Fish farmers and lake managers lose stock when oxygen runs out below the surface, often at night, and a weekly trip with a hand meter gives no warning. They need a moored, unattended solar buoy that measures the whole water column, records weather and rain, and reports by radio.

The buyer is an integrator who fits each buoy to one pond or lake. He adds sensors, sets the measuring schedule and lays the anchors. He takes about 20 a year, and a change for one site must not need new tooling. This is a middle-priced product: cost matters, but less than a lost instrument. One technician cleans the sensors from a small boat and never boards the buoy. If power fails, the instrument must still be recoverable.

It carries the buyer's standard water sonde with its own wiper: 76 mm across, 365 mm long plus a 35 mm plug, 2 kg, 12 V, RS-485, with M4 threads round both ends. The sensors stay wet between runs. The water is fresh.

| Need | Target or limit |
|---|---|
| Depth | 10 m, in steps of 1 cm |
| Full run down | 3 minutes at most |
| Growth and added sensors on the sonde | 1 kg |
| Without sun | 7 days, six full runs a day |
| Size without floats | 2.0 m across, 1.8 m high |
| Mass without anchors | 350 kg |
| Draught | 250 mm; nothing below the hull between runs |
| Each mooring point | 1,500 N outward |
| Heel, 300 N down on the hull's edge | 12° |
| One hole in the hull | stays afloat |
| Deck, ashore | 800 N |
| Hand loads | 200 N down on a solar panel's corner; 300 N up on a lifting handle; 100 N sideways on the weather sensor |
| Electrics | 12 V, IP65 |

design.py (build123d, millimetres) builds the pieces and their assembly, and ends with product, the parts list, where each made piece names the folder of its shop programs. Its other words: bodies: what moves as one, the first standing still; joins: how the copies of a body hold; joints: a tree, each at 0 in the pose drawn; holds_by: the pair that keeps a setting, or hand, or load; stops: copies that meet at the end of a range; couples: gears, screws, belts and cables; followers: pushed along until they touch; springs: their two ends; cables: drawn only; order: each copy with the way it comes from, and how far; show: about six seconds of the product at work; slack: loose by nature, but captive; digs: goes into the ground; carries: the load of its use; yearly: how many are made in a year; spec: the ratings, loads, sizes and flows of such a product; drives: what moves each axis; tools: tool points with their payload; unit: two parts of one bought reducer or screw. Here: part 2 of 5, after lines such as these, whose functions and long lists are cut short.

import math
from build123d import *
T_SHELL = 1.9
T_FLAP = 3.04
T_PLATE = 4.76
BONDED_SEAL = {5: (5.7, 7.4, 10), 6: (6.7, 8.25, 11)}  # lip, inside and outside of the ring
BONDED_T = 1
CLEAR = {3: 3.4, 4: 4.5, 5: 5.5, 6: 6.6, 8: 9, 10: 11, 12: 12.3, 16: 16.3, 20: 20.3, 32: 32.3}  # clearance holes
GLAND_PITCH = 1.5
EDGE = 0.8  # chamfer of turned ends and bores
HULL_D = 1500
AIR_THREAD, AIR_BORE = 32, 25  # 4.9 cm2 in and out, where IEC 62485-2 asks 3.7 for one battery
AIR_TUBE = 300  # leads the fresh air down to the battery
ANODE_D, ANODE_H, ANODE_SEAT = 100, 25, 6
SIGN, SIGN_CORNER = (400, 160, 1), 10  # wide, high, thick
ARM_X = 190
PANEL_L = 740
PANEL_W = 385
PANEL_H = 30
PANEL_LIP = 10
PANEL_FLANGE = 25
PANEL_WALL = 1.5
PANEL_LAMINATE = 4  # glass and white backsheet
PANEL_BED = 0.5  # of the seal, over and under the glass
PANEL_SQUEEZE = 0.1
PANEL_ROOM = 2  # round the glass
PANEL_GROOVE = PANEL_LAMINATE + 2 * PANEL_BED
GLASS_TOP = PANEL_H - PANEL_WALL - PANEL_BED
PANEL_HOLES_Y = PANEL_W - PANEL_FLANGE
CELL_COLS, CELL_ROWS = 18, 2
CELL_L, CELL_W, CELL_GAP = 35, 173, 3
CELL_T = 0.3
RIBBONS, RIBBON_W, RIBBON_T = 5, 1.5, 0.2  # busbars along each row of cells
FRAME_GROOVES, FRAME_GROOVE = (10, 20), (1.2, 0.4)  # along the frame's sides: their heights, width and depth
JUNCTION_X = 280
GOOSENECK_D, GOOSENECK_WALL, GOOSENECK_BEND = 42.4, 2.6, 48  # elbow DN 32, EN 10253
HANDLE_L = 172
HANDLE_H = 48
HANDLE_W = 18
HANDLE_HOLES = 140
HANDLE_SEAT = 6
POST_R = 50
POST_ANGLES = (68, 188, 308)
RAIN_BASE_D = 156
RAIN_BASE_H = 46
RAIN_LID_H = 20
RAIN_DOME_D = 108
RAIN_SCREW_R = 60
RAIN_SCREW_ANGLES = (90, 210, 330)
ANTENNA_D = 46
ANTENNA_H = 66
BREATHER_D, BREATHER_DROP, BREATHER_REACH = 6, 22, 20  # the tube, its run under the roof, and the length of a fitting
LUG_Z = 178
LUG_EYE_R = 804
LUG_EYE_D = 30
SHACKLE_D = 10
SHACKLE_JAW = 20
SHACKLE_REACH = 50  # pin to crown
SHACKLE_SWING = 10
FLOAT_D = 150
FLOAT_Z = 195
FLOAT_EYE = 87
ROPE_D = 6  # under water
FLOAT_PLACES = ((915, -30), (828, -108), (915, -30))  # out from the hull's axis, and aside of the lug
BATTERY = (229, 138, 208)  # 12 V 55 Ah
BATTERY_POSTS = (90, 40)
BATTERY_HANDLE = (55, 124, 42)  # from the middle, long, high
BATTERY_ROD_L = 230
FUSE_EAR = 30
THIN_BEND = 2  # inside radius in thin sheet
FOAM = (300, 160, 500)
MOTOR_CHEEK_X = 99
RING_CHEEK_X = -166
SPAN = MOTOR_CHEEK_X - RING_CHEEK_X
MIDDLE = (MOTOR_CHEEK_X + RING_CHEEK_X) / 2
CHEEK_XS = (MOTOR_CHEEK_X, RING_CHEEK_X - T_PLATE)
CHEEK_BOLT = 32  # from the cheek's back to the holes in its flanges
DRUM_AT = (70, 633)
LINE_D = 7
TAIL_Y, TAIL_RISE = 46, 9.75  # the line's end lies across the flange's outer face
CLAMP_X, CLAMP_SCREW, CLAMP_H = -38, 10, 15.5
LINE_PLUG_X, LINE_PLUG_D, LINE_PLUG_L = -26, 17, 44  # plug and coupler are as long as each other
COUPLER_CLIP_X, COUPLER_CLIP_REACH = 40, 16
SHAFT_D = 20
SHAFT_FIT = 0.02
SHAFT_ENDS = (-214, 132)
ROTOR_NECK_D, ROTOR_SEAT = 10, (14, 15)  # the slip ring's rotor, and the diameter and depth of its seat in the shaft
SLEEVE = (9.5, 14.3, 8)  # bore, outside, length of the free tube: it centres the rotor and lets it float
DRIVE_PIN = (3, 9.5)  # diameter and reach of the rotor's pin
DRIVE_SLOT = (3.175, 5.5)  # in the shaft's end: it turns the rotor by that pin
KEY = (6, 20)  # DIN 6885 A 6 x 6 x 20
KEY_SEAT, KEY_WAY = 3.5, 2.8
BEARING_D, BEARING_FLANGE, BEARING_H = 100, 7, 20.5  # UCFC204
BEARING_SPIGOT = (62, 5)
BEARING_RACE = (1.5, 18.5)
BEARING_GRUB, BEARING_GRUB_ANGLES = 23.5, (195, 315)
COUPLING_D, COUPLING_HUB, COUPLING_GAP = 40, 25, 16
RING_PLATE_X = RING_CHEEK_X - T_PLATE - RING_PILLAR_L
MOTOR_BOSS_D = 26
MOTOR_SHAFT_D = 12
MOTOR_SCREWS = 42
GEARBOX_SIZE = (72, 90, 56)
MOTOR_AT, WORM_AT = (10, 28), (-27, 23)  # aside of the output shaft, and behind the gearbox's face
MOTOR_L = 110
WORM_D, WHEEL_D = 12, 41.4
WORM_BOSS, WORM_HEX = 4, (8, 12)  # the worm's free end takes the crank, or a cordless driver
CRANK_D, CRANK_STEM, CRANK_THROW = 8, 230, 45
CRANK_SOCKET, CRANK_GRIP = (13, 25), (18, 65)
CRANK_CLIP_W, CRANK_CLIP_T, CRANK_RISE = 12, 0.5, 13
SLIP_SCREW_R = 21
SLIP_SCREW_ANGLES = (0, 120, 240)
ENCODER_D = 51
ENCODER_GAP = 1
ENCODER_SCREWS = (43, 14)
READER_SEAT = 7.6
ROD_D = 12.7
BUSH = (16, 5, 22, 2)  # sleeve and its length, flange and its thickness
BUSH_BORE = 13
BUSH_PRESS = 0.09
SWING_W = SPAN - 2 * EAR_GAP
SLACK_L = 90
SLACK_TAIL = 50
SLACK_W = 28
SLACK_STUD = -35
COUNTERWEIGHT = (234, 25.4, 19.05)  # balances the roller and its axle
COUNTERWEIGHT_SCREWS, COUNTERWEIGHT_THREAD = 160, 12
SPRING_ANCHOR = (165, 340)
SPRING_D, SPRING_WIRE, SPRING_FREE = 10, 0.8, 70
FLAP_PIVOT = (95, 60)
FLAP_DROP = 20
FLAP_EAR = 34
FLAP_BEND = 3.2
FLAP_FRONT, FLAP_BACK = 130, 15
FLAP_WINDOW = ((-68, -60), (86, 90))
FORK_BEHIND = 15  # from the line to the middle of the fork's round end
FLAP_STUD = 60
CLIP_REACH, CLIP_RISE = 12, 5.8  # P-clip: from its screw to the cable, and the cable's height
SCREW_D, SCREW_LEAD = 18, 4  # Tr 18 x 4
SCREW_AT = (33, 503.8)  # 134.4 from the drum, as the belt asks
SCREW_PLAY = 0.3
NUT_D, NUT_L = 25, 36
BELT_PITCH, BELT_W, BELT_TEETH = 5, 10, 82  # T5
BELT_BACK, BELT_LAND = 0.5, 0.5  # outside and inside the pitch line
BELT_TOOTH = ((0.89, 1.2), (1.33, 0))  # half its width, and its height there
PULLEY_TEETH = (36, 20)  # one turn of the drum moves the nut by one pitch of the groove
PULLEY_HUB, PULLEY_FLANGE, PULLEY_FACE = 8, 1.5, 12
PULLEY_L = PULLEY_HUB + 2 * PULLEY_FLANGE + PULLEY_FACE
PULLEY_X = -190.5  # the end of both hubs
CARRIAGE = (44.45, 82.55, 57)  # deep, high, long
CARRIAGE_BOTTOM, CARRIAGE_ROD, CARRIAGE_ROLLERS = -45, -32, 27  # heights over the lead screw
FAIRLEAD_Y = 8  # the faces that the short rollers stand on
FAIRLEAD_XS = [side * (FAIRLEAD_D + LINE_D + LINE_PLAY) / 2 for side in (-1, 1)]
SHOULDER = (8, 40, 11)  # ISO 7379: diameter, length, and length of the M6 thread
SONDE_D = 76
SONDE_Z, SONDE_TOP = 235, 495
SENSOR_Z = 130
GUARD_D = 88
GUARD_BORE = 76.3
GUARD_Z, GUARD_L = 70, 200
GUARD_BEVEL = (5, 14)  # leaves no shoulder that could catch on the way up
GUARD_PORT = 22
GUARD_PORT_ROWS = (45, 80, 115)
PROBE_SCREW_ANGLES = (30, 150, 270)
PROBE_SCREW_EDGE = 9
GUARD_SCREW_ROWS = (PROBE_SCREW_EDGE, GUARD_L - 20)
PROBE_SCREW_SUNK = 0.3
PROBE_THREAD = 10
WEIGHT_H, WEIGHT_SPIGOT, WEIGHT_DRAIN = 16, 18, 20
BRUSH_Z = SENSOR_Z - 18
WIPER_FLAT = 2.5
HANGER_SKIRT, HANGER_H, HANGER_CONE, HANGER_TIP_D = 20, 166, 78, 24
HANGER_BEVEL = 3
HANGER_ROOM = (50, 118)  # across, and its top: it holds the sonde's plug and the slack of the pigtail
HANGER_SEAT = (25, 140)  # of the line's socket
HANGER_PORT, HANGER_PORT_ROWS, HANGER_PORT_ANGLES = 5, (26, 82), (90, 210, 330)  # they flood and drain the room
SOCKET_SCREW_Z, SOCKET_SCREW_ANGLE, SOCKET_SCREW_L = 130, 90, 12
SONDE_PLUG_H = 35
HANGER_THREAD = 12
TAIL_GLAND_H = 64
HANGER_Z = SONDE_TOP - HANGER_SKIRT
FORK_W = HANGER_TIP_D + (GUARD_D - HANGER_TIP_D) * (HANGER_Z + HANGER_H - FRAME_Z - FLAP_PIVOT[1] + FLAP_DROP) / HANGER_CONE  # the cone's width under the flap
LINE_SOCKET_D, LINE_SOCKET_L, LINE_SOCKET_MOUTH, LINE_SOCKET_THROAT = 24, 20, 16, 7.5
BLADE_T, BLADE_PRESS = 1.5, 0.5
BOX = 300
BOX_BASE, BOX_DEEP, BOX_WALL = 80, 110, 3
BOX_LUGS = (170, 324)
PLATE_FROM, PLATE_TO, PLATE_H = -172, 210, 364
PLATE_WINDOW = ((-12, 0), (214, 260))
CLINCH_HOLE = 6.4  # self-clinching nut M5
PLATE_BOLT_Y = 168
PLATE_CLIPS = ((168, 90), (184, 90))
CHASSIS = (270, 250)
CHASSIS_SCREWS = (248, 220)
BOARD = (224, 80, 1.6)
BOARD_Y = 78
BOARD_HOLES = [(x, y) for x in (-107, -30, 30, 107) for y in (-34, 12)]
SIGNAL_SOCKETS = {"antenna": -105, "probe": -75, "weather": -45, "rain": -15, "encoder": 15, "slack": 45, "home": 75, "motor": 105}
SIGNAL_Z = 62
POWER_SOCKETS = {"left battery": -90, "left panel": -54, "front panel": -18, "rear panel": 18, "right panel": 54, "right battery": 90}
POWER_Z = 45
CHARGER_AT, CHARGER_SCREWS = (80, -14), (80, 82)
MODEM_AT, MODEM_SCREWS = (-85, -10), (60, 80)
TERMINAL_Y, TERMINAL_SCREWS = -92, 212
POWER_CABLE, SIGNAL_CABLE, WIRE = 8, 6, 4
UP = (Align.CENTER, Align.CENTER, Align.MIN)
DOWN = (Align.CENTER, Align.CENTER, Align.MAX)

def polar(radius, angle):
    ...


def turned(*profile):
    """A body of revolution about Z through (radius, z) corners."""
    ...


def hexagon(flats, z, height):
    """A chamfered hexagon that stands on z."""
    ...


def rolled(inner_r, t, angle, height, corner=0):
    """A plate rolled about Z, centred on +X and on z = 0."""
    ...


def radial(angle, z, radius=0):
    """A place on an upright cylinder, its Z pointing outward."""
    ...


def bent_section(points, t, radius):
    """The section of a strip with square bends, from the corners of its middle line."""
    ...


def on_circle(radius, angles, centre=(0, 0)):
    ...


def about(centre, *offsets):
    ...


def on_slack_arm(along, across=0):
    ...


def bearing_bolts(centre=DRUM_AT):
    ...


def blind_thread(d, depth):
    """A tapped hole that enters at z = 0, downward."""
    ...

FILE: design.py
def make_carriage():
    """The lead screw runs along Z through the origin; the rollers stand on the face toward -X."""
    front = FAIRLEAD_Y - SCREW_AT[0]
    with BuildPart() as block:
        with Locations((front, CARRIAGE_BOTTOM)):
            Box(*CARRIAGE, align=(Align.MIN, Align.MIN, Align.CENTER))
        Hole(NUT_D / 2)
        with Locations((0, CARRIAGE_ROD)):
            Hole(BUSH[0] / 2)
        with Locations(*[Pos(0, CARRIAGE_ROLLERS) * radial(180, x, -front) for x in FAIRLEAD_XS]):
            add(blind_thread(6, SHOULDER[2] + 2), mode=Mode.SUBTRACT)
        with Locations(radial(0, 0)):  # tapped M6 for the nut's set screw
            Cylinder(3, CARRIAGE[0], align=UP, mode=Mode.SUBTRACT)
    return block.part


def bush_profile():
    r, length, rim, t = (BUSH[0] + BUSH_PRESS) / 2, BUSH[1], BUSH[2] / 2, BUSH[3]
    return [(rim, -t), (rim, 0), (r, 0), (r, length - 0.5), (r - 0.3, length)]


def make_bush():
    with BuildPart() as bush:
        add(turned((0, -BUSH[3]), *bush_profile(), (0, BUSH[1])))
        Hole(BUSH_BORE / 2)
    return bush.part


def make_slack_arm():
    """A U of strip: the web lies on z = 0, the ears rise past the pivot to the roller."""
    t, half, tip = T_SHELL, (SWING_W - T_SHELL) / 2, SLACK_TAIL + SLACK_L + SLACK_W / 2
    with BuildPart() as arm:
        with BuildSketch(Plane.XZ):
            add(bent_section([(-half, tip), (-half, t / 2), (half, t / 2), (half, tip)], t, THIN_BEND))
        extrude(amount=SLACK_W / 2, both=True)
        fillet(arm.edges().filter_by(Axis.X).group_by(Axis.Z)[-1], SLACK_W / 2 - 2)
        for along, d in ((0, BUSH[0]), (SLACK_L, CLEAR[6])):
            with Locations((0, 0, SLACK_TAIL + along)):
                Cylinder(d / 2, SPAN, rotation=(0, 90, 0), mode=Mode.SUBTRACT)
        with Locations((-half, 0, SLACK_TAIL + SLACK_STUD)):  # the spring's stud
            Cylinder(2, t, rotation=(0, 90, 0), mode=Mode.SUBTRACT)
        with GridLocations(COUNTERWEIGHT_SCREWS, 0, 2, 1):
            Cylinder(CLEAR[6] / 2, t, align=UP, mode=Mode.SUBTRACT)
    return arm.part


def make_counterweight():
    with BuildPart() as weight:
        Box(*COUNTERWEIGHT, align=DOWN)
        with GridLocations(COUNTERWEIGHT_SCREWS, 0, 2, 1):
            add(blind_thread(6, COUNTERWEIGHT_THREAD), mode=Mode.SUBTRACT)
    return weight.part


def make_home_flap():
    """The cone of the probe's hanger lifts it by its fork, which is open toward the hatch; the pivot lies along X above the origin."""
    t, half = T_FLAP, (SWING_W - T_FLAP) / 2
    with BuildPart() as flap:
        with BuildSketch(Plane.XZ.offset(-FLAP_BACK)):
            add(bent_section([(-half, FLAP_EAR), (-half, t / 2), (half, t / 2), (half, FLAP_EAR)], t, FLAP_BEND))
        extrude(amount=FLAP_BACK + FLAP_FRONT)
        fillet(flap.edges().filter_by(Axis.X).group_by(Axis.Z)[-1], 6)
        with BuildSketch():
            SlotCenterPoint((-MIDDLE, -FLAP_FRONT), (-MIDDLE, FORK_BEHIND - FLAP_PIVOT[0]), FORK_W)
            with Locations(FLAP_WINDOW[0]):
                RectangleRounded(*FLAP_WINDOW[1], 12)
        extrude(amount=t, mode=Mode.SUBTRACT)
        fillet(flap.edges().filter_by(Axis.Z).sort_by_distance((-MIDDLE, -FLAP_FRONT, 0))[:2], 10)
        for y, d in ((0, BUSH[0]), (-FLAP_STUD, 6)):
            with Locations((0, y, FLAP_DROP)):
                Cylinder(d / 2, SPAN, rotation=(0, 90, 0), mode=Mode.SUBTRACT)
    return flap.part


def spring_length():
    return math.dist(on_slack_arm(SLACK_STUD), SPRING_ANCHOR) - 4


def make_slack_spring():
    with BuildPart() as spring:
        Cylinder(SPRING_D / 2, spring_length(), align=UP)
        Hole(SPRING_D / 2 - SPRING_WIRE)
    return spring.part


# Probe


def cross_holes(z, d, depth, angles=PROBE_SCREW_ANGLES, radius=GUARD_D / 2):
    with BuildPart() as drills:
        with Locations(*[radial(a, z, radius) for a in angles]):
            Cylinder(d / 2, depth, align=DOWN)
    return drills.part


def sunk_holes(z):
    """A row of countersunk holes in a wall of the probe; the screws' heads lie under its surface."""
    r, mouth = CLEAR[4] / 2, SUNK_HEAD[4][0] / 2 + PROBE_SCREW_SUNK
    with BuildPart() as drills:
        with Locations(*[radial(a, z, GUARD_D / 2) for a in PROBE_SCREW_ANGLES]):
            add(turned((0, -8), (r, -8), (r, r - mouth), (mouth, 0), (0, 0)))
    return drills.part


def port_angles(row):
    return [60 * k + 30 * (row % 2) for k in range(6)]


def guard_profile():
    r, (drop, run) = GUARD_D / 2, GUARD_BEVEL
    return [(r - EDGE, 0), (r, EDGE), (r, GUARD_L - run), (r - drop, GUARD_L)]


def make_probe_guard():
    r = GUARD_BORE / 2
    with BuildPart() as guard:
        add(turned((r + EDGE, 0), *guard_profile(), (r + EDGE / 2, GUARD_L), (r, GUARD_L - EDGE / 2), (r, EDGE)))
        for row, z in enumerate(GUARD_PORT_ROWS):
            add(cross_holes(z, GUARD_PORT, 12, port_angles(row)), mode=Mode.SUBTRACT)
        for z in GUARD_SCREW_ROWS:
            add(sunk_holes(z), mode=Mode.SUBTRACT)
    return guard.part


def weight_profile():
    r, spigot = GUARD_D / 2, SONDE_D / 2
    return [(r - 10, -WEIGHT_H), (r, 10 - WEIGHT_H), (r, 0), (spigot, 0), (spigot, WEIGHT_SPIGOT - 1), (spigot - 1, WEIGHT_SPIGOT)]


def make_probe_weight():
    with BuildPart() as weight:
        add(turned((0, -WEIGHT_H), *weight_profile(), (0, WEIGHT_SPIGOT)))
        Hole(WEIGHT_DRAIN / 2)
        add(cross_holes(PROBE_SCREW_EDGE, 4, PROBE_THREAD, radius=SONDE_D / 2), mode=Mode.SUBTRACT)  # tapped M4
        add(cross_holes(PROBE_SCREW_EDGE, 3.3, PROBE_THREAD + 3, radius=SONDE_D / 2), mode=Mode.SUBTRACT)
    return weight.part


def hanger_profile():
    return [(GUARD_D / 2 - HANGER_BEVEL, 0), (GUARD_D / 2, HANGER_BEVEL), (GUARD_D / 2, HANGER_H - HANGER_CONE), (HANGER_TIP_D / 2, HANGER_H)]


def make_probe_hanger():
    """It hangs the sonde on the line's socket, with the pigtail slack between them, and its cone lifts the home flap; its tip is tapped M16 x 1.5."""
    room, ceiling, seat, high = HANGER_ROOM[0] / 2, HANGER_ROOM[1], HANGER_SEAT[0] / 2, HANGER_SEAT[1]
    core, tapped_to = (16 - GLAND_PITCH) / 2, HANGER_H - HANGER_THREAD
    with BuildPart() as hanger:
        add(turned(*hanger_profile(), (8, HANGER_H), (8, tapped_to), (core, tapped_to), (core, high + 0.6 * (seat - core)), (seat, high), (seat, ceiling), (room, ceiling), (room, HANGER_SKIRT),
                   (GUARD_BORE / 2, HANGER_SKIRT), (GUARD_BORE / 2, EDGE), (GUARD_BORE / 2 + EDGE, 0)))
        add(sunk_holes(PROBE_SCREW_EDGE), mode=Mode.SUBTRACT)
        for z in HANGER_PORT_ROWS:
            add(cross_holes(z, HANGER_PORT, room, HANGER_PORT_ANGLES), mode=Mode.SUBTRACT)
        add(cross_holes(SOCKET_SCREW_Z, 4, GUARD_D / 2, [SOCKET_SCREW_ANGLE]), mode=Mode.SUBTRACT)  # tapped M4: a set screw keeps the socket from twisting the pigtail
    return hanger.part


def line_socket_profile():
    r = LINE_SOCKET_D / 2
    return [(r - 0.5, 0), (r, 0.5), (r, LINE_SOCKET_L), (r - 4, LINE_SOCKET_L + 2.4)]


def make_line_socket():
    """The line's outer jacket ends in it, and the aramid braid is spread and potted in its cone; the inner sheath runs on uncut. The hanger's shoulder rests on it."""
    throat, top = LINE_SOCKET_THROAT / 2, line_socket_profile()[-1][1]
    with BuildPart() as socket:
        add(turned((LINE_SOCKET_MOUTH / 2, 0), *line_socket_profile(), (throat, top), (throat, LINE_SOCKET_L - 2)))
    return socket.part


# Control box


def plate_bolts():
    return [(x + CHEEK_BOLT, side * PLATE_BOLT_Y) for x in CHEEK_XS for side in (-1, 1)]


def plate_clip_screws():
    return [(x + side * CLIP_REACH, y) for (x, y), side in zip(PLATE_CLIPS, (-1, 1))]


def grid(size, centre=(0, 0)):
    return about(centre, *[(sx * size[0] / 2, sy * size[1] / 2) for sx, sy in ((-1, -1), (1, 1), (1, -1), (-1, 1))])


def make_equipment_plate():
    with BuildPart() as plate:
        with BuildSketch():
            with Locations(((PLATE_FROM + PLATE_TO) / 2, 0)):
                RectangleRounded(PLATE_TO - PLATE_FROM, PLATE_H, 10)
            with Locations(PLATE_WINDOW[0]):
                RectangleRounded(*PLATE_WINDOW[1], 25, mode=Mode.SUBTRACT)
            with Locations(*plate_bolts()):
                Circle(CLEAR[6] / 2 + 0.2, mode=Mode.SUBTRACT)
            with Locations(*grid(BOX_LUGS)):
                Circle(CLINCH_HOLE / 2, mode=Mode.SUBTRACT)
            with Locations(*plate_clip_screws()):  # tapped M4
                Circle(2, mode=Mode.SUBTRACT)
        extrude(amount=T_PLATE)
    return plate.part


def unit_screws():
    return grid(CHARGER_SCREWS, CHARGER_AT)[:2] + grid(MODEM_SCREWS, MODEM_AT)[:2] + grid((TERMINAL_SCREWS, 0), (0, TERMINAL_Y))[:2]


def board_posts():
    return about((0, BOARD_Y), *BOARD_HOLES)


def make_chassis():
    with BuildPart() as chassis:
        with BuildSketch():
            RectangleRounded(*CHASSIS, 10)
            for places, d in ((grid(CHASSIS_SCREWS), CLEAR[4]), (unit_screws(), 4), (board_posts(), 3)):
                with Locations(*places):
                    Circle(d / 2, mode=Mode.SUBTRACT)
        extrude(amount=T_PLATE)
    return chassis.part


def make_controller_board():
    with BuildPart() as board:
        with BuildSketch():
            Rectangle(*BOARD[:2])
            with Locations(*BOARD_HOLES):
                Circle(1.6, mode=Mode.SUBTRACT)
        extrude(amount=BOARD[2])
    return board.part


# Bought: the outside


def make_panel_frame():
    with BuildPart() as frame:
        Box(PANEL_L, PANEL_W, PANEL_H, align=UP)
        chamfer(frame.faces().sort_by(Axis.Z)[-1].edges(), 0.8)
        Box(PANEL_L - 2 * PANEL_FLANGE, PANEL_W - 2 * PANEL_FLANGE, PANEL_H, align=UP, mode=Mode.SUBTRACT)
        with Locations((0, 0, PANEL_WALL)):
            Box(PANEL_L - 2 * PANEL_LIP, PANEL_W - 2 * PANEL_LIP, PANEL_H, align=UP, mode=Mode.SUBTRACT)
            Box(PANEL_L - 2 * PANEL_WALL, PANEL_W - 2 * PANEL_WALL, PANEL_H - 3 * PANEL_WALL - PANEL_GROOVE, align=UP, mode=Mode.SUBTRACT)
        with Locations((0, 0, PANEL_H - PANEL_WALL)):  # the groove that holds the glass
            Box(PANEL_L - 2 * PANEL_WALL, PANEL_W - 2 * PANEL_WALL, PANEL_GROOVE, align=DOWN, mode=Mode.SUBTRACT)
        with BuildSketch(*[Plane.XY.offset(z) for z in FRAME_GROOVES]):
            Rectangle(PANEL_L, PANEL_W)
            Rectangle(PANEL_L - 2 * FRAME_GROOVE[1], PANEL_W - 2 * FRAME_GROOVE[1], mode=Mode.SUBTRACT)
        extrude(amount=FRAME_GROOVE[0] / 2, both=True, mode=Mode.SUBTRACT)
        with GridLocations(2 * ARM_X, PANEL_HOLES_Y, 2, 2):  # M6 rivet nuts
            Cylinder(4.5, 13, align=UP)
            Cylinder(3, 13, align=UP, mode=Mode.SUBTRACT)
    return frame.part


def make_panel_cells():
    with BuildPart() as cells:
        with BuildSketch(Plane.XY.offset(GLASS_TOP)):  # on the laminate's face
            with GridLocations(CELL_L + CELL_GAP, CELL_W + CELL_GAP, CELL_COLS, CELL_ROWS):
                Rectangle(CELL_L, CELL_W)
        extrude(amount=CELL_T)
    return cells.part


def make_panel_ribbons():
    with BuildPart() as ribbons:
        with BuildSketch(Plane.XY.offset(GLASS_TOP + CELL_T)):  # unbroken from cell to cell
            with GridLocations(0, CELL_W + CELL_GAP, 1, CELL_ROWS), GridLocations(0, CELL_W / RIBBONS, 1, RIBBONS):
                Rectangle(CELL_COLS * (CELL_L + CELL_GAP) - CELL_GAP, RIBBON_W)
        extrude(amount=RIBBON_T)
    return ribbons.part


def make_panel_glass():
    with BuildPart() as glass:
        with Locations((0, 0, GLASS_TOP)):
            Box(PANEL_L - 2 * (PANEL_WALL + PANEL_ROOM), PANEL_W - 2 * (PANEL_WALL + PANEL_ROOM), PANEL_LAMINATE, align=DOWN)
    return glass.part


def make_panel_seal():
    """Adhesive edge tape: the soft bed of the glass in the frame's groove."""
    with BuildPart() as seal:
        with Locations((0, 0, GLASS_TOP - PANEL_LAMINATE / 2)):
            Box(PANEL_L - 2 * PANEL_WALL, PANEL_W - 2 * PANEL_WALL, PANEL_GROOVE)
            Box(PANEL_L - 2 * PANEL_LIP, PANEL_W - 2 * PANEL_LIP, PANEL_GROOVE, mode=Mode.SUBTRACT)
            Box(PANEL_L - 2 * (PANEL_WALL + PANEL_BED), PANEL_W - 2 * (PANEL_WALL + PANEL_BED), PANEL_LAMINATE - 2 * PANEL_SQUEEZE, mode=Mode.SUBTRACT)
    return seal.part


def make_panel_junction_box():
    back = GLASS_TOP - PANEL_LAMINATE
    with BuildPart() as box:
        with BuildSketch(Plane.XY.offset(back)):
            with Locations((-JUNCTION_X, 0)):
                RectangleRounded(60, 80, 4)
        extrude(amount=-18)
        with Locations(radial(0, back - 9, 30 - JUNCTION_X)):
            Cylinder(7, 12, align=UP)
    return box.part


def make_handle():
    half, foot = HANDLE_L / 2, HANDLE_HOLES / 2
    with BuildPart() as handle:
        with BuildSketch(Plane.XZ) as bow:
            Polygon((-half, 0), (half, 0), (half - 14, HANDLE_H), (14 - half, HANDLE_H), align=None)
            fillet(bow.vertices().group_by(Axis.Y)[-1], 26)
            with BuildSketch(mode=Mode.SUBTRACT) as grip:
                Polygon((14 - foot, 0), (foot - 14, 0), (foot - 18, HANDLE_H - 10), (18 - foot, HANDLE_H - 10), align=None)
                fillet(grip.vertices().group_by(Axis.Y)[-1], 12)
        extrude(amount=HANDLE_W / 2, both=True)
        fillet([e for e in handle.edges() if abs(abs(e.center().Y) - HANDLE_W / 2) < 0.01 and e.center().Z > 1], 3)
        with Locations((-foot, 0, HANDLE_H), (foot, 0, HANDLE_H)):
            CounterBoreHole(CLEAR[6] / 2, 5.5, HANDLE_H - HANDLE_SEAT)
    return handle.part


def make_weather_station():
    """Three louvres round the air sensors, and the wind head on four stays; its studs stand in the posts."""
    with BuildPart() as station:
        with BuildSketch(Plane.XZ):
            with BuildLine():
                Polyline((0, 83), (0, 0), (62, 0), (62, 2), (58, 7), (55, 26), (46, 26), (46, 28), (62, 28), (62, 30), (58, 34), (56, 50), (46, 50), (46, 52),
                         (62, 52), (62, 54), (58, 58), (53, 81), (51, 83), close=True)
            make_face()
            with BuildLine():
                Polyline((46, 139), (47.5, 137), (47.5, 103), (0, 103), (0, 147))
                TangentArc((0, 147), (46, 139), tangent=(1, 0))
            make_face()
        revolve(axis=Axis.Z)
        with Locations((0, 0, 83)), PolarLocations(42, 4, start_angle=5):
            Box(6, 8, 20, align=UP)
        with Locations((0, 0, 103)), PolarLocations(28, 4, start_angle=50):  # ultrasonic transducers
            Cylinder(7, 3, align=DOWN)
        Cylinder(10, 16, align=DOWN)  # plug
        with Locations(*on_circle(POST_R, POST_ANGLES)):
            Cylinder(2.5, 10, align=DOWN)
    return station.part


def make_rain_gauge_base():
    with BuildPart() as base:
        Cylinder(RAIN_BASE_D / 2, RAIN_BASE_H, align=UP)
        chamfer(base.edges().filter_by(GeomType.CIRCLE), 1)
        with Locations((0, 0, 4)):
            Cylinder(RAIN_BASE_D / 2 - 4, RAIN_BASE_H, align=UP, mode=Mode.SUBTRACT)
        with Locations(*on_circle(RAIN_SCREW_R, RAIN_SCREW_ANGLES)):  # closed M5 inserts
            Cylinder(7, 16, align=UP)
            Cylinder(2.5, 12, align=UP, mode=Mode.SUBTRACT)
        Cylinder(9, 12, align=DOWN)  # cable outlet
    return base.part


def make_rain_gauge_lid():
    r, z, top = RAIN_BASE_D / 2, RAIN_BASE_H, RAIN_BASE_H + RAIN_LID_H
    with BuildPart() as lid:
        add(turned((r - 4, z), (r - 1, z), (r, z + 1), (r, z + 11), (r - 3, z + 14), (RAIN_DOME_D / 2 + 2, top), (0, top), (0, top - 4), (RAIN_DOME_D / 2, top - 4), (r - 4, z + 9)))
        add(turned((0, top), (36, top), (34, top + 8), (22, top + 14), (0, top + 14)))  # infrared optics
        with Locations((0, 0, top + 10)), PolarLocations(26, 4):
            Cylinder(6, 9, align=UP)
    return lid.part

def make_rain_gauge_dome():
    with BuildPart() as dome:
        with Locations((0, 0, RAIN_BASE_H + RAIN_LID_H)):
            Sphere(RAIN_DOME_D / 2, arc_size1=0, align=UP)
            Sphere(RAIN_DOME_D / 2 - 3, arc_size1=0, align=UP, mode=Mode.SUBTRACT)
    return dome.part


def make_antenna():
    with BuildPart() as antenna:
        Cylinder(ANTENNA_D / 2 - 1.5, ANTENNA_H, align=UP)
        fillet(antenna.edges().group_by(Axis.Z)[-1], 12)
        Cylinder(ANTENNA_D / 2, 8, align=UP)
        Cylinder(8, 12, align=DOWN)  # M16 stud
    return antenna.part


def shackle_bow_y():
    return (SHACKLE_JAW + SHACKLE_D) / 2


def make_shackle():
    """The pin's axis is Y, the bow hangs toward -Z."""
    half = shackle_bow_y()
    with BuildPart() as bow:
        with BuildLine(Plane.YZ) as path:
            Line((-half, 0), (-half, half - SHACKLE_REACH))
            CenterArc((0, half - SHACKLE_REACH), half, 180, 180)
            Line((half, half - SHACKLE_REACH), (half, 0))
        with BuildSketch():
            with Locations((0, -half)):
                Circle(SHACKLE_D / 2 - 0.1)
        sweep(path=path.line)
        with Locations((0, -half), (0, half)):
            Cylinder(SHACKLE_D, SHACKLE_D, rotation=(90, 0, 0))
        with Locations((0, -half)):
            Cylinder(SHACKLE_D / 2, SHACKLE_D, rotation=(90, 0, 0), mode=Mode.SUBTRACT)
        with Locations((0, half)):
            Cylinder(SHACKLE_D / 2 + 0.2, SHACKLE_D, rotation=(90, 0, 0), mode=Mode.SUBTRACT)
    return bow.part


def make_shackle_pin():
    wide = SHACKLE_JAW + 2 * SHACKLE_D
    with BuildPart() as pin:
        Cylinder(SHACKLE_D / 2, wide, rotation=(90, 0, 0))
        with Locations((0, wide / 2 + 1.5)):
            Cylinder(7.5, 3, rotation=(90, 0, 0))
        with Locations((0, wide / 2 + 8)):  # the eye for a locking wire
            Cylinder(7, 4)
            Hole(2)
    return pin.part


def shackle_place():
    return Pos(LUG_EYE_R, 0, LUG_Z) * Rot(0, -SHACKLE_SWING, 0) * Pos(0, 0, (SHACKLE_D - LUG_EYE_D) / 2)


def splice():
    """Where the lanyard leaves its eye round the shackle's crown."""
    x, z = polar(SHACKLE_D / 2 + 0.75 * ROPE_D, 20)
    return Vector(x, 0, z - SHACKLE_REACH)


def float_place(out, aside):
    """A float as seen from its shackle, its eye turned toward the splice."""
    centre = (shackle_place().inverse() * Pos(out, aside, FLOAT_Z)).position
    return Plane(centre, x_dir=Vector(0, 1, 0).cross(splice() - centre), z_dir=splice() - centre).location


def lanyard(ball):
    """A rope with one eye round the shackle's crown and one through the float's."""
    rim, loop = FLOAT_EYE + 12, 7.25 + ROPE_D / 2
    neck, reach = rim + loop + ROPE_D / 4, (splice() - ball.position).length
    with BuildPart() as rope:
        with Locations((0, 0, -SHACKLE_REACH)):
            Torus((SHACKLE_D + ROPE_D) / 2, ROPE_D / 2, rotation=(90, 0, 0))
        with Locations(ball * Pos(0, 0, rim)):
            Torus(loop, ROPE_D / 2, rotation=(0, 90, 0))
        with Locations(ball * Pos(0, 0, neck), ball * Pos(0, 0, reach)):  # the splices
            Sphere(0.7 * ROPE_D)
        with Locations(ball * Pos(0, 0, neck)):
            Cylinder(ROPE_D / 2, reach - neck, align=UP)
    return rope.part


def make_lanyard():
    return lanyard(float_place(*FLOAT_PLACES[0]))


def make_lanyard_aside():
    return lanyard(float_place(*FLOAT_PLACES[1]))


def make_float():
    with BuildPart() as ball:
        Sphere(FLOAT_D / 2)
        Cylinder(FLOAT_D / 2 + 0.8, 3)  # the seam of its halves
        with BuildSketch(Plane.XZ):  # the eye
            with Locations((0, FLOAT_EYE - 12)):
                SlotCenterToCenter(24, 32, rotation=90)
            with Locations((0, FLOAT_EYE)):
                Circle(8, mode=Mode.SUBTRACT)
        extrude(amount=6, both=True)
        Sphere(FLOAT_D / 2 - 4, mode=Mode.SUBTRACT)
    return ball.part


def gland(thread, flats, height, cable_d):
    """A cable gland whose sealing ring lies on z = 0."""
    r = 0.48 * flats
    with BuildPart() as body:
        add(turned((0, -9), (thread / 2 - 0.7, -9), (thread / 2, -8.3), (thread / 2, 0), (r, 0), (r, 1), (r - 2, 1), (r - 2, 10), (r, 10), (r, 0.78 * height),
                   (r - 1.5, 0.92 * height), (r - 4, height), (0, height)))
        add(hexagon(flats, 1, 5))
        add(hexagon(flats, 8, 0.4 * height))
        Hole(cable_d / 2 + 0.2)
    return body.part


def make_tail_gland():
    """Its tapered tail guards the line against kinking and leads the probe into the dock."""
    with BuildPart() as body:
        add(gland(16, 20, 24, LINE_D))
        add(turned((LINE_D / 2 + 0.2, 18), (9.5, 18), (LINE_D / 2 + 0.8, TAIL_GLAND_H), (LINE_D / 2 + 0.2, TAIL_GLAND_H)))
    return body.part


def thin_nut(thread, flats, height):
    with BuildPart() as nut:
        add(hexagon(flats, 0, height))
        Hole(thread / 2)
    return nut.part


def make_vent():
    with BuildPart() as vent:
        add(hexagon(17, 0, 3))
        add(turned((0, -9), (5.3, -9), (6, -8.3), (6, 3), (8, 3), (8, 6), (6.5, 7.5), (0, 7.5)))
        with Locations((0, 0, 4.5)):
            Cylinder(3, 14, align=DOWN, mode=Mode.SUBTRACT)
            with PolarLocations(5, 4):
                Box(8, 3, 1, mode=Mode.SUBTRACT)
    return vent.part


def mushroom_vent(tube):
    """Its sealing ring lies on z = 0. The float that shuts it under a wave isn't drawn."""
    r, bore = AIR_THREAD / 2, AIR_BORE / 2
    with BuildPart() as vent:
        add(turned((0, -11), (r - 0.7, -11), (r, -10.3), (r, 0), (19, 0), (19, 1), (r, 1), (r, 52), (27, 52), (27, 30), (29, 30), (29, 52), (25, 56), (0, 56)))
        add(hexagon(40, 1, 6))
        Cylinder(bore + 1.5, tube, align=DOWN)
        with Locations((0, 0, 52)):
            Cylinder(bore, 52 + tube, align=DOWN, mode=Mode.SUBTRACT)
            with PolarLocations(r, 4):
                Box(12, 14, 14, align=DOWN, mode=Mode.SUBTRACT)
    return vent.part


def make_air_outlet():
    return mushroom_vent(11)


def make_air_inlet():
    return mushroom_vent(AIR_TUBE)


def make_gooseneck():
    """Its root lies on z = 0, and its mouth faces +X. The insect screen in the mouth isn't drawn."""
    with BuildPart() as elbow:
        with BuildSketch():
            Circle(GOOSENECK_D / 2)
            Circle(GOOSENECK_D / 2 - GOOSENECK_WALL, mode=Mode.SUBTRACT)
        revolve(axis=Axis((GOOSENECK_BEND, 0, 0), (0, 1, 0)), revolution_arc=90)
    return elbow.part


def make_breather_nipple():
    r = BREATHER_D / 2
    with BuildPart() as nipple:
        add(hexagon(17, 0, 5))
        add(turned((0, -9), (5.3, -9), (6, -8.3), (6, BREATHER_REACH - 3), (4.5, BREATHER_REACH - 3), (4.5, BREATHER_REACH - 1), (6, BREATHER_REACH - 1), (6, BREATHER_REACH), (0, BREATHER_REACH)))
        Hole(r - 1)
        with Locations((0, 0, BREATHER_REACH)):
            Cylinder(r, 14, align=DOWN, mode=Mode.SUBTRACT)
    return nipple.part


def make_breather_elbow():
    """It is the nut of the roof's membrane vent; the tube leaves toward +X."""
    r = BREATHER_D / 2
    with BuildPart() as elbow:
        add(hexagon(17, 0, 12))
        Cylinder(7, BREATHER_DROP + 7, align=UP)
        with Locations(radial(0, BREATHER_DROP)):
            Cylinder(6, BREATHER_REACH, align=UP)
            Cylinder(r, BREATHER_REACH, align=UP, mode=Mode.SUBTRACT)
        Cylinder(6, 9, align=UP, mode=Mode.SUBTRACT)
        Cylinder(r + 1, BREATHER_DROP + r + 1, align=UP, mode=Mode.SUBTRACT)
    return elbow.part


def make_anode():
    with BuildPart() as anode:
        Cylinder(ANODE_D / 2, ANODE_H, align=UP)
        fillet(anode.edges().group_by(Axis.Z)[-1], 12)
        with Locations((0, 0, ANODE_H)):
            CounterBoreHole(CLEAR[8] / 2, 14, ANODE_H - ANODE_SEAT)
    return anode.part


def make_warning_sign():
    """It is bent round the hull's side. Its print isn't drawn."""
    wide, high, t = SIGN
    with BuildPart() as sign:
        add(rolled(HULL_D / 2, t, math.degrees(2 * wide / HULL_D), high, SIGN_CORNER))
    return sign.part


# Bought: screws and nuts, their heads bearing on z = 0

FLANGE_HEAD = {5: (8, 5.4, 11.8), 6: (10, 6.6, 14.2), 8: (13, 8.1, 18)}  # DIN 6921: flats, height, flange
CAP_HEAD = {3: (5.5, 2.5), 4: (7, 3), 5: (8.5, 4), 6: (10, 5), 10: (16, 8)}  # ISO 4762: diameter, key
BUTTON_HEAD = {4: (7.6, 2.2, 2.5), 6: (10.5, 3.3, 4)}  # ISO 7380: diameter, height, key
SUNK_HEAD = {4: (8.96, 2.5), 5: (11.2, 3)}  # ISO 10642: diameter, key
LOCK_NUT = {6: (10, 5.2, 7), 8: (13, 6.8, 9.2), 10: (16, 8.4, 11.4)}  # ISO 7040: flats, hexagon, height


def shank(d, length):
    tip = min(0.6, 0.12 * d)
    return [(0, -length), (d / 2 - tip, -length), (d / 2, tip - length), (d / 2, 0)]


def key_socket(key, top, depth):
    with BuildPart() as socket:
        with BuildSketch(Plane.XY.offset(top)):
            RegularPolygon(key / 2, 6, major_radius=False)
        extrude(amount=-depth)
    return socket.part


def flange_bolt(d, length):
    flats, height, flange = FLANGE_HEAD[d]
    with BuildPart() as bolt:
        add(turned(*shank(d, length), (flange / 2, 0), (flange / 2, 1.1), (0.49 * flats, 2), (0, 2)))
        add(hexagon(flats, 1, height - 1))
    return bolt.part


def cap_screw(d, length):
    head, key = CAP_HEAD[d]
    with BuildPart() as screw:
        add(turned(*shank(d, length), (head / 2, 0), (head / 2, 0.9 * d), (head / 2 - 0.1 * d, d), (0, d)))
        add(key_socket(key, d, 0.55 * d), mode=Mode.SUBTRACT)
    return screw.part


def button_screw(d, length):
    head, height, key = BUTTON_HEAD[d]
    with BuildPart() as screw:
        with BuildSketch(Plane.XZ):
            with BuildLine():
                Polyline((0.62 * key, height), (0, height), *shank(d, length), (head / 2, 0), (head / 2, 0.15 * height))
                RadiusArc((head / 2, 0.15 * height), (0.62 * key, height), -0.6 * head)
            make_face()
        revolve(axis=Axis.Z)
        add(key_socket(key, height, 0.6 * height), mode=Mode.SUBTRACT)
    return screw.part


def make_hatch_screw():
    with BuildPart() as screw:
        add(button_screw(6, 12))
        add(turned((0, 0), (6.8, 0), (6.8, 0.9), (6.5, 1.2), (0, 1.2)))  # the flange of ISO 7380-2
    return screw.part


def sunk_screw(d, length):
    """The top of its head lies on z = 0."""
    head, key = SUNK_HEAD[d]
    with BuildPart() as screw:
        add(turned(*shank(d, length)[:3], (d / 2, (d - head) / 2), (head / 2, 0), (0, 0)))
        add(key_socket(key, 0, 0.44 * d), mode=Mode.SUBTRACT)
    return screw.part


def make_roller_screw():
    d, length, thread_l = SHOULDER
    with BuildPart() as screw:
        add(turned(*shank(6, thread_l)[:3], (3, -2.6), (2.3, -2.6), (2.3, 0), (d / 2, 0), (d / 2, length), (6.5, length), (6.5, length + 5), (6, length + 5.5), (0, length + 5.5)))
        add(key_socket(4, length + 5.5, 3.3), mode=Mode.SUBTRACT)
    return screw.part


def make_box_nut():
    with BuildPart() as nut:
        add(turned((2.5, -0.9), (CLINCH_HOLE / 2, -0.9), (CLINCH_HOLE / 2, 0), (4.35, 0), (4.35, 2), (2.5, 2)))
    return nut.part


def set_screw(d, length):
    with BuildPart() as screw:
        add(turned(*shank(d, length), (0, 0)))
        add(key_socket(d / 2, 0, 0.4 * length), mode=Mode.SUBTRACT)
    return screw.part


def lock_nut(d):
    flats, hexagon_h, height = LOCK_NUT[d]
    with BuildPart() as nut:
        add(hexagon(flats, 0, hexagon_h))
        add(turned((0, hexagon_h), (0.47 * flats, hexagon_h), (0.4 * flats, height), (0, height)))
        Hole(d / 2)
    return nut.part


def bonded_lip(d):
    """The rubber inside a bonded seal's ring, as it stands out when free."""
    r, w, t = BONDED_SEAL[d][0] / 2, BONDED_SEAL[d][1] / 2 - 0.01, BONDED_T
    crest = (r + 0.25 * (w - r), r + 0.5 * (w - r))
    with BuildPart() as lip:
        add(turned((r, 0.3 * t), *[(u, -0.15) for u in crest], (w, 0), (w, t), *[(u, t + 0.15) for u in crest[::-1]], (r, 0.7 * t)))
    return lip.part


def washer(bore, outside, t):
    with BuildPart() as ring:
        Cylinder(outside / 2, t, align=UP)
        Hole(bore / 2)
    return ring.part




def make_buoyancy_block():
    with BuildPart() as block:
        Box(*FOAM, align=UP)
    return block.part


def make_battery():
    with BuildPart() as battery:
        Box(*BATTERY, align=UP)
        fillet(battery.edges().filter_by(Axis.Z), 5)
        with BuildSketch(Plane.XY.offset(BATTERY[2] - 22)):  # the joint under its lid
            RectangleRounded(BATTERY[0] + 2, BATTERY[1] + 2, 6)
            RectangleRounded(BATTERY[0] - 2, BATTERY[1] - 2, 4, mode=Mode.SUBTRACT)
        extrude(amount=1.5, mode=Mode.SUBTRACT)
        with Locations(*[(side * BATTERY_POSTS[0], BATTERY_POSTS[1], BATTERY[2]) for side in (-1, 1)]):  # posts with their boots
            Cylinder(11, 16, align=UP)
        x, long, high = BATTERY_HANDLE
        with BuildSketch(Plane.YZ.offset(-x), Plane.YZ.offset(x)):  # two carrying handles
            add(bent_section([(-long / 2, BATTERY[2]), (-long / 2, BATTERY[2] + high), (long / 2, BATTERY[2] + high), (long / 2, BATTERY[2])], 6, 10))
        extrude(amount=8, both=True)
    return battery.part


def make_battery_fuse():
    with BuildPart() as holder:
        with BuildSketch():
            RectangleRounded(30, 36, 3)
        extrude(amount=24)
        with BuildSketch():
            with Locations((0, -22)):
                SlotCenterToCenter(16, 14, rotation=90)
            with Locations((0, -FUSE_EAR)):
                Circle(CLEAR[5] / 2, mode=Mode.SUBTRACT)
        extrude(amount=4)
        with Locations((0, 0, 24)):
            Cylinder(7, 10, align=UP)
    return holder.part


def make_bearing_housing():
    """Its spigot centres it in the cheek."""
    (low, high), spigot, deep = BEARING_RACE, BEARING_SPIGOT[0] / 2, BEARING_SPIGOT[1]
    with BuildPart() as housing:
        add(turned((21, -deep), (spigot - 0.5, -deep), (spigot, 0.5 - deep), (spigot, 0), (BEARING_D / 2, 0), (BEARING_D / 2, BEARING_FLANGE), (29, BEARING_FLANGE), (28, BEARING_H),
                   (21, BEARING_H), (21, high), (23.5, high), (23.5, low), (21, low)))
        with Locations(radial(0, 14, 26)):  # grease nipple
            Cylinder(3.5, 8, align=UP)
            Cylinder(2.2, 12, align=UP)
        with Locations(*bearing_bolts((0, 0))):
            Hole(6)
    return housing.part


def make_bearing_outer_ring():
    low, high = BEARING_RACE
    with BuildPart() as ring:
        add(turned((14.15, low + 1.2), (19.7, low + 1.2), (19.7, low), (23.5, low), (23.5, high), (19.7, high), (19.7, high - 1.2), (14.15, high - 1.2)))
    return ring.part


def make_bearing_inner_ring():
    with BuildPart() as ring:
        with Locations((0, 0, -2.7)):
            Cylinder(14.1, 31, align=UP)
        Hole(SHAFT_D / 2)
        chamfer(ring.edges().filter_by(GeomType.CIRCLE), 0.6)
        with Locations(*[radial(angle, BEARING_GRUB) for angle in BEARING_GRUB_ANGLES]):
            Cylinder(3, 15, align=UP, mode=Mode.SUBTRACT)
    return ring.part


def make_key():
    with BuildPart() as key:
        with BuildSketch():
            SlotOverall(KEY[1], KEY[0])
        extrude(amount=KEY[0])
        chamfer(key.edges().filter_by(Plane.XY), 0.3)
    return key.part


def jaws(inner_r, angle, z, height, angles):
    with BuildPart() as sectors:
        with Locations(*[Pos(0, 0, z + height / 2) * Rot(0, 0, a) for a in angles]):
            add(rolled(inner_r, COUPLING_D / 2 - inner_r, angle, height))
    return sectors.part


def coupling_hub(bore, key, keyway, jaw_angles):
    with BuildPart() as hub:
        Cylinder(COUPLING_D / 2, COUPLING_HUB, align=UP)
        Hole(bore / 2)
        chamfer(hub.faces().sort_by(Axis.Z)[0].edges(), 0.5)
        add(jaws(11, 34, COUPLING_HUB, COUPLING_GAP - 2, jaw_angles))
        Box(bore / 2 + keyway, key, COUPLING_HUB, align=(Align.MIN, Align.CENTER, Align.MIN), mode=Mode.SUBTRACT)
        with Locations(radial(180, COUPLING_HUB / 2)):
            Cylinder(2.5, COUPLING_D, align=UP, mode=Mode.SUBTRACT)
    return hub.part


def make_coupling_drum_hub():
    return coupling_hub(SHAFT_D, KEY[0], KEY_WAY, (60, 180, 300))


def make_coupling_motor_hub():
    return coupling_hub(MOTOR_SHAFT_D, 4, 1.8, (0, 120, 240))


def make_coupling_spider():
    with BuildPart() as spider:
        Cylinder(10.8, COUPLING_GAP, align=UP)
        add(jaws(9, 26, 0, COUPLING_GAP, range(30, 360, 60)))
        Hole(6.5)
    return spider.part


def hanging(at):
    """A place on the gearbox's underside, its Z pointing away from it."""
    return Pos(at[0], -GEARBOX_SIZE[1] / 2, at[1]) * Rot(90, 0, 0)


def worm(play=0, end_play=0):
    """The worm between its journals, or with play its room. Its thread isn't drawn."""
    middle, half, r = -GEARBOX_SIZE[1] / 2, WORM_D + end_play, WORM_D / 2 + end_play
    return turned((0, middle - 2 * half), (4 + play, middle - 2 * half), (4 + play, middle - half), (r, middle - half), (r, middle + half), (5 + play, middle + half),
                  (5 + play, WORM_BOSS + 1), (0, WORM_BOSS + 1))


def make_gearbox():
    """Its face lies on z = 0, the shaft points to -Z, the motor hangs toward -Y."""
    with BuildPart() as gearbox:
        with BuildSketch():
            RectangleRounded(*GEARBOX_SIZE[:2], 14)
        extrude(amount=GEARBOX_SIZE[2])
        fillet(gearbox.edges().group_by(Axis.Z)[-1], 4)
        with Locations(hanging(WORM_AT)):
            add(turned((0, -10), (7.5, -10), (7.5, WORM_BOSS), (0, WORM_BOSS)))
            add(worm(0.03, 0.2), mode=Mode.SUBTRACT)
        with Locations((0, 0, GEARBOX_SIZE[2])):
            Cylinder(24, 4, align=UP)
        Cylinder(MOTOR_BOSS_D / 2, 4, align=DOWN)
        with Locations((0, 0, -4)):
            Cylinder(MOTOR_SHAFT_D / 2 + 0.03, 48, align=UP, mode=Mode.SUBTRACT)
        with Locations((0, 0, 12)):  # room of the wheel
            Cylinder(WHEEL_D / 2 + 0.5, 22, align=UP, mode=Mode.SUBTRACT)
        with GridLocations(MOTOR_SCREWS, MOTOR_SCREWS, 2, 2):
            Cylinder(2.5, 10, align=UP, mode=Mode.SUBTRACT)
    return gearbox.part


def make_winch_motor():
    with BuildPart() as motor:
        with Locations(hanging(MOTOR_AT)):
            add(turned((0, 0), (26, 0), (26, 88), (25, 88), (25, 89), (26, 89), (26, 99), (23, 102), (7, 102), (7, MOTOR_L), (0, MOTOR_L)))
    return motor.part


def make_worm_shaft():
    with BuildPart() as shaft:
        add(worm())
        add(hexagon(WORM_HEX[0], WORM_BOSS + 1, WORM_HEX[1]))
    return shaft.part


def make_crank():
    """The socket's mouth lies on z = 0; the stem hangs toward -Z, and the grip stands off toward +X."""
    bend, (grip_d, grip_l) = 1.5 * CRANK_D, CRANK_GRIP
    grip_z = -CRANK_STEM - bend - 2
    with BuildPart() as crank:
        with BuildLine(Plane.XZ) as path:
            FilletPolyline((0, 5 - CRANK_SOCKET[1]), (0, -CRANK_STEM), (CRANK_THROW, -CRANK_STEM), (CRANK_THROW, grip_z - 5), radius=bend)
        with BuildSketch(Plane.XY.offset(5 - CRANK_SOCKET[1])):
            Circle(CRANK_D / 2)
        sweep(path=path.line)
        Cylinder(CRANK_SOCKET[0] / 2, CRANK_SOCKET[1], align=DOWN)
        add(key_socket(WORM_HEX[0] + 0.2, 0, WORM_HEX[1]), mode=Mode.SUBTRACT)
        with Locations((CRANK_THROW, 0, grip_z)):
            add(turned((0, -grip_l), (grip_d / 2 - 3, -grip_l), (grip_d / 2, 3 - grip_l), (grip_d / 2 - 2, 0), (0, 0)))
    return crank.part


def make_crank_clip():
    """Its back lies on z = 0; the crank's stem runs along Y and snaps in between the lips."""
    t, r, lip = CRANK_CLIP_T, CRANK_D / 2, CRANK_D / 2 - 0.5
    with BuildPart() as clip:
        with BuildSketch(Plane.XZ):
            for grow, mode in ((t, Mode.ADD), (0, Mode.SUBTRACT)):
                half = [(r + 1 + grow, t - grow), (r + 1 + grow, CRANK_RISE - 2 * r), (lip - 1 + grow, CRANK_RISE - r), (lip + grow, CRANK_RISE + r), (r + 1 + grow, CRANK_RISE + r + 3)]
                Polygon(*half, *[(-x, z) for x, z in half[::-1]], align=None, mode=mode)
                with Locations((0, CRANK_RISE)):
                    Circle(r + grow, mode=mode)
        extrude(amount=CRANK_CLIP_W / 2, both=True)
        Cylinder(CLEAR[4] / 2, t, align=UP, mode=Mode.SUBTRACT)
    return clip.part


def make_gearbox_shaft():
    with BuildPart() as shaft:
        add(turned((0, -30), (5.5, -30), (6, -29.5), (6, 12.2), (WHEEL_D / 2, 12.2), (WHEEL_D / 2, 33.8), (6, 33.8), (6, 43), (0, 43)))
        with Locations((5.5, 0, -18)):  # its key
            Box(4, 4, 18)
    return shaft.part


def make_encoder_reader():
    face = ENCODER_D / 2 + ENCODER_GAP
    with BuildPart() as reader:
        with Locations((face, 0)):
            Box(25, 35, 10, align=(Align.MIN, Align.CENTER, Align.MIN))
        fillet(reader.edges().filter_by(Axis.Z), 1.5)
        Cylinder(face + 6, 1, align=UP, mode=Mode.SUBTRACT)
        with Locations(*[(ENCODER_SCREWS[0], side * ENCODER_SCREWS[1], 10) for side in (-1, 1)]):
            CounterBoreHole(CLEAR[3] / 2, 2.9, 10 - READER_SEAT)
        with Locations(radial(0, 5, face + 25)):
            Cylinder(3.5, 4, align=UP)
    return reader.part


def make_encoder_ring():
    r = SHAFT_D / 2
    with BuildPart() as ring:
        add(turned((r + 0.5, 0), (ENCODER_D / 2, 0), (ENCODER_D / 2, 10), (16.5, 10), (16.5, 17.5), (16, 18), (r + 0.5, 18), (r, 17.5), (r, 0.5)))
        with Locations(radial(135, 14), radial(225, 14)):
            Cylinder(2, 17, align=UP, mode=Mode.SUBTRACT)
    return ring.part


def make_slip_ring_stator():
    with BuildPart() as stator:
        add(turned((8.05, 0), (26, 0), (26, 3), (15, 3), (15, 24), (13, 26), (0, 26), (0, 22), (8.05, 22)))
        with Locations(*on_circle(SLIP_SCREW_R, SLIP_SCREW_ANGLES)):
            Hole(CLEAR[4] / 2)
        with Locations(radial(180, 14, 12)):  # cable outlet
            Cylinder(6, 12, align=UP)
    return stator.part


def make_slip_ring_rotor():
    neck, r = RING_PLATE_X - T_PLATE - SHAFT_ENDS[0] + 1, ROTOR_NECK_D / 2
    tip = neck - ROTOR_SEAT[1]
    with BuildPart() as rotor:
        add(turned((3, tip), (r - 0.5, tip), (r, tip + 1), (r, neck), (8, neck), (8, 21.8), (0, 21.8), (0, neck), (3, neck)))
        with Locations(radial(0, neck - 1 - DRIVE_SLOT[1] / 2, r - 1)):
            Cylinder(DRIVE_PIN[0] / 2, DRIVE_PIN[1] - r + 1, align=UP)
    return rotor.part


def make_rotor_sleeve():
    return washer(*SLEEVE)


def pitch_radii():
    return [teeth * BELT_PITCH / (2 * math.pi) for teeth in PULLEY_TEETH]


def pulley(teeth, bore, hub_d):
    """Its hub's end lies on z = 0, and a groove on +X."""
    r = teeth * BELT_PITCH / (2 * math.pi) - BELT_LAND
    with BuildPart() as wheel:
        with BuildSketch(Plane.XY.offset(PULLEY_HUB + PULLEY_FLANGE)):
            Circle(r)
            with PolarLocations(r, teeth):
                Polygon((0.3, 1.7), (-1.9, 0.9), (-1.9, -0.9), (0.3, -1.7), align=None, mode=Mode.SUBTRACT)
        extrude(amount=PULLEY_FACE)
        with Locations((0, 0, PULLEY_HUB), (0, 0, PULLEY_L - PULLEY_FLANGE)):
            Cylinder(r + 2.5, PULLEY_FLANGE, align=UP)
        Cylinder(hub_d / 2, PULLEY_HUB, align=UP)
        Hole(bore / 2)
        with Locations(radial(0, PULLEY_HUB / 2), radial(90, PULLEY_HUB / 2)):
            Cylinder(2, hub_d, align=UP, mode=Mode.SUBTRACT)
    return wheel.part


def make_drum_pulley():
    return pulley(PULLEY_TEETH[0], SHAFT_D, SHAFT_D + 12)


def make_screw_pulley():
    return pulley(PULLEY_TEETH[1], ROD_D, ROD_D + 12)


def belt_run():
    """The slope of the belt's two straight runs, in radians, and their length."""
    (large, small), centres = pitch_radii(), math.dist(DRUM_AT, SCREW_AT)
    slope = math.asin((large - small) / centres)
    return slope, centres * math.cos(slope)


def on_belt(s, out):
    """The point s along the belt, clockwise from where it leaves the drum's pulley, and so far outside its pitch line."""
    (large, small), (slope, run), centres = pitch_radii(), belt_run(), math.dist(DRUM_AT, SCREW_AT)
    side, s = (1, s) if s < BELT_PITCH * BELT_TEETH / 2 - large * (math.pi / 2 + slope) else (-1, BELT_PITCH * BELT_TEETH - large * (math.pi + 2 * slope) - s)
    if s < 0:
        x, y = polar(large + out, 90 - math.degrees(slope + s / large))
    elif s < run:
        x, y = (large + out) * math.sin(slope) + s * math.cos(slope), (large + out) * math.cos(slope) - s * math.sin(slope)
    else:
        x, y = about((centres, 0), polar(small + out, 90 - math.degrees(slope + (s - run) / small)))[0]
    return x, side * y


def make_belt():
    """The drum's pulley turns about the origin, the lead screw's on +X."""
    (large, small), (_, run), centres = pitch_radii(), belt_run(), math.dist(DRUM_AT, SCREW_AT)
    (ax, ay), (bx, by) = on_belt(0, BELT_BACK), on_belt(run, BELT_BACK)
    tooth = [(-u, h) for u, h in BELT_TOOTH[::-1]] + list(BELT_TOOTH)
    with BuildPart() as belt:
        with BuildSketch():
            with BuildLine():
                Line((ax, ay), (bx, by))
                ThreePointArc((bx, by), (centres + small + BELT_BACK, 0), (bx, -by))
                Line((bx, -by), (ax, -ay))
                ThreePointArc((ax, -ay), (-large - BELT_BACK, 0), (ax, ay))
            make_face()
            Polygon(*[on_belt(k * BELT_PITCH + u, -BELT_LAND - h) for k in range(BELT_TEETH) for u, h in tooth][::-1], align=None, mode=Mode.SUBTRACT)
        extrude(amount=BELT_W / 2, both=True)
    return belt.part


def make_lead_screw():
    left, right, r = PULLEY_X - PULLEY_L, MOTOR_CHEEK_X + T_PLATE, ROD_D / 2
    low, high = RING_CHEEK_X + BUSH[3] + SCREW_PLAY, MOTOR_CHEEK_X - BUSH[3] - SCREW_PLAY
    with BuildPart() as screw:
        add(turned((0, left), (r - EDGE, left), (r, left + EDGE), (r, low), (SCREW_D / 2, low), (SCREW_D / 2, high), (r, high), (r, right - EDGE), (r - EDGE, right), (0, right)))
    return screw.part


def make_lead_nut():
    with BuildPart() as nut:
        Cylinder((NUT_D - 2 * SHAFT_FIT) / 2, NUT_L)
        chamfer(nut.edges().filter_by(GeomType.CIRCLE), 0.5)
        Hole(SCREW_D / 2 + 0.05)
    return nut.part


def make_line_clamp():
    """The line runs along X; the screw at +Y draws the slit shut on it."""
    with BuildPart() as clamp:
        with BuildSketch():
            RectangleRounded(14, 2 * CLAMP_SCREW + 9, 2)
            with GridLocations(0, 2 * CLAMP_SCREW, 1, 2):
                Circle(CLEAR[4] / 2, mode=Mode.SUBTRACT)
        extrude(amount=CLAMP_H)
        with Locations((0, 0, TAIL_RISE)):
            Cylinder(LINE_D / 2, 14, rotation=(0, 90, 0), mode=Mode.SUBTRACT)
            Box(14, 2 * CLAMP_SCREW, 1, align=(Align.CENTER, Align.MIN, Align.CENTER), mode=Mode.SUBTRACT)
    return clamp.part


def make_line_plug():
    r = LINE_PLUG_D / 2
    with BuildPart() as plug:
        add(turned((0, 0), (5.5, 0), (r, 10), (r, LINE_PLUG_L), (6, LINE_PLUG_L), (6, LINE_PLUG_L + 7.5), (5.5, LINE_PLUG_L + 8), (0, LINE_PLUG_L + 8)))
    return plug.part


def make_line_coupler():
    r = LINE_PLUG_D / 2
    with BuildPart() as coupler:
        add(turned((0, 10), (6, 10), (6, 0), (r, 0), (r, LINE_PLUG_L - 10), (4.5, LINE_PLUG_L), (0, LINE_PLUG_L)))
    return coupler.part


def make_proximity_switch():
    """Its sensing face lies on z = 0."""
    with BuildPart() as switch:
        add(turned((0, 0), (5.3, 0), (6, 0.7), (6, 38), (5, 38), (5, 44), (3.5, 48), (0, 48)))
    return switch.part


def p_clip(bore, reach, rise):
    """A rubber-lined P-clip: the screw stands on the origin, the cable runs along Y at -X."""
    with BuildPart() as clip:
        with BuildSketch():
            with Locations((3 - reach / 2, 0)):
                RectangleRounded(reach + 6, 12, 3)
            Circle(CLEAR[4] / 2, mode=Mode.SUBTRACT)
        extrude(amount=1.6)
        with Locations((-reach, 0, rise)):
            Cylinder(rise, 14, rotation=(90, 0, 0))
            Cylinder(bore / 2, 14, rotation=(90, 0, 0), mode=Mode.SUBTRACT)
    return clip.part


def make_cable_clip():
    return p_clip(SIGNAL_CABLE, CLIP_REACH, CLIP_RISE)


def make_coupler_clip():
    return p_clip(LINE_PLUG_D, COUPLER_CLIP_REACH, TAIL_RISE)


def grooved_pin(d, length, grip, neck=None):
    """It swells by 0.08 where it is driven in; a neck takes a spring's loop."""
    with BuildPart() as pin:
        add(turned((0, 0), (d / 2 + 0.04, 0), (d / 2 + 0.04, grip), (d / 2, grip + 0.5), (d / 2, length - 0.4), (d / 2 - 0.4, length), (0, length)))
        if neck:
            with Locations((0, 0, neck)):
                Cylinder(d, 1.4, mode=Mode.SUBTRACT)
                Cylinder(0.35 * d, 1.4)
    return pin.part


def make_battery_rod():
    with BuildPart() as rod:
        add(turned(*shank(8, BATTERY_ROD_L), (0, 0)))
    return rod.part


def make_sonde():
    r = SONDE_D / 2
    with BuildPart() as sonde:
        add(turned((0, SONDE_Z), (r - 1, SONDE_Z), (r, SONDE_Z + 1), (r, SONDE_TOP - 1), (r - 1, SONDE_TOP), (10, SONDE_TOP), (10, SONDE_TOP + SONDE_PLUG_H - 10), (6, SONDE_TOP + SONDE_PLUG_H),
                   (0, SONDE_TOP + SONDE_PLUG_H)))
        for z in (GUARD_Z + GUARD_SCREW_ROWS[1], HANGER_Z + PROBE_SCREW_EDGE):
            add(cross_holes(z, 4, PROBE_THREAD, radius=r), mode=Mode.SUBTRACT)
    return sonde.part


def make_sonde_sensors():
    """Oxygen, pH, conductivity with temperature, and turbidity, round the wiper's motor."""
    with BuildPart() as sensors:
        with Locations((0, 0, SONDE_Z)):
            Cylinder(34, 6, align=DOWN)
            with PolarLocations(22, 4, start_angle=45):
                Cylinder(10.5, SONDE_Z - SENSOR_Z, align=DOWN)
            Cylinder(10, SONDE_Z - SENSOR_Z - 10, align=DOWN)
        with Locations((0, 0, SENSOR_Z)):
            add(turned((0, 0), (3.03, 0), (3.03, 24.9), (4.6, 24.9), (4.6, 30.1), (3.03, 30.1), (3.03, 40), (0, 40)), mode=Mode.SUBTRACT)
    return sensors.part


def make_wiper_shaft():
    with BuildPart() as shaft:
        with Locations((0, 0, SENSOR_Z)):
            add(turned((0, -20), (2.6, -20), (3, -19.6), (3, 25), (4.5, 25), (4.5, 30), (3, 30), (3, 39), (0, 39)))
        with Locations((-WIPER_FLAT, 0, BRUSH_Z - 2)):  # the flat for the brush's set screw
            Box(1, 6, 12, align=(Align.MAX, Align.CENTER, Align.MIN), mode=Mode.SUBTRACT)
    return shaft.part


def make_wiper_brush():
    with BuildPart() as brush:
        Cylinder(7.5, 10, align=UP)
        with Locations((17, 0, 2)):
            Box(32, 10, 6, align=UP)
        Hole(3.01)
        with Locations(radial(180, 5)):
            Cylinder(1.5, 8, align=UP, mode=Mode.SUBTRACT)
    return brush.part


def make_wiper_blade():
    """It stands on the brush's arm, and the sensors' faces bend it."""
    with BuildPart() as blade:
        with Locations((22, 0, 8)):
            Box(22, BLADE_T, SENSOR_Z + BLADE_PRESS - BRUSH_Z - 8, align=UP)
    return blade.part


def box_shell(z, height, floor):
    with BuildPart() as shell:
        with BuildSketch(Plane.XY.offset(z)):
            RectangleRounded(BOX, BOX, 11)
        extrude(amount=height)
        with BuildSketch(Plane.XY.offset(z + floor)):
            Rectangle(BOX - 2 * BOX_WALL, BOX - 2 * BOX_WALL)
            with GridLocations(BOX - 24, BOX - 24, 2, 2):
                Rectangle(18, 18, mode=Mode.SUBTRACT)
        extrude(amount=height, mode=Mode.SUBTRACT)
    return shell.part


def socket_places():
    """Each socket's seat on the box, its Z pointing outward."""
    return {**{name: Pos(x, BOX / 2, SIGNAL_Z) * Rot(-90, 0, 0) for name, x in SIGNAL_SOCKETS.items()},
            **{name: Pos(x, -BOX / 2, POWER_Z) * Rot(90, 0, 0) for name, x in POWER_SOCKETS.items()}}


def box_vent_place():
    return radial(0, POWER_Z + 15, BOX / 2)
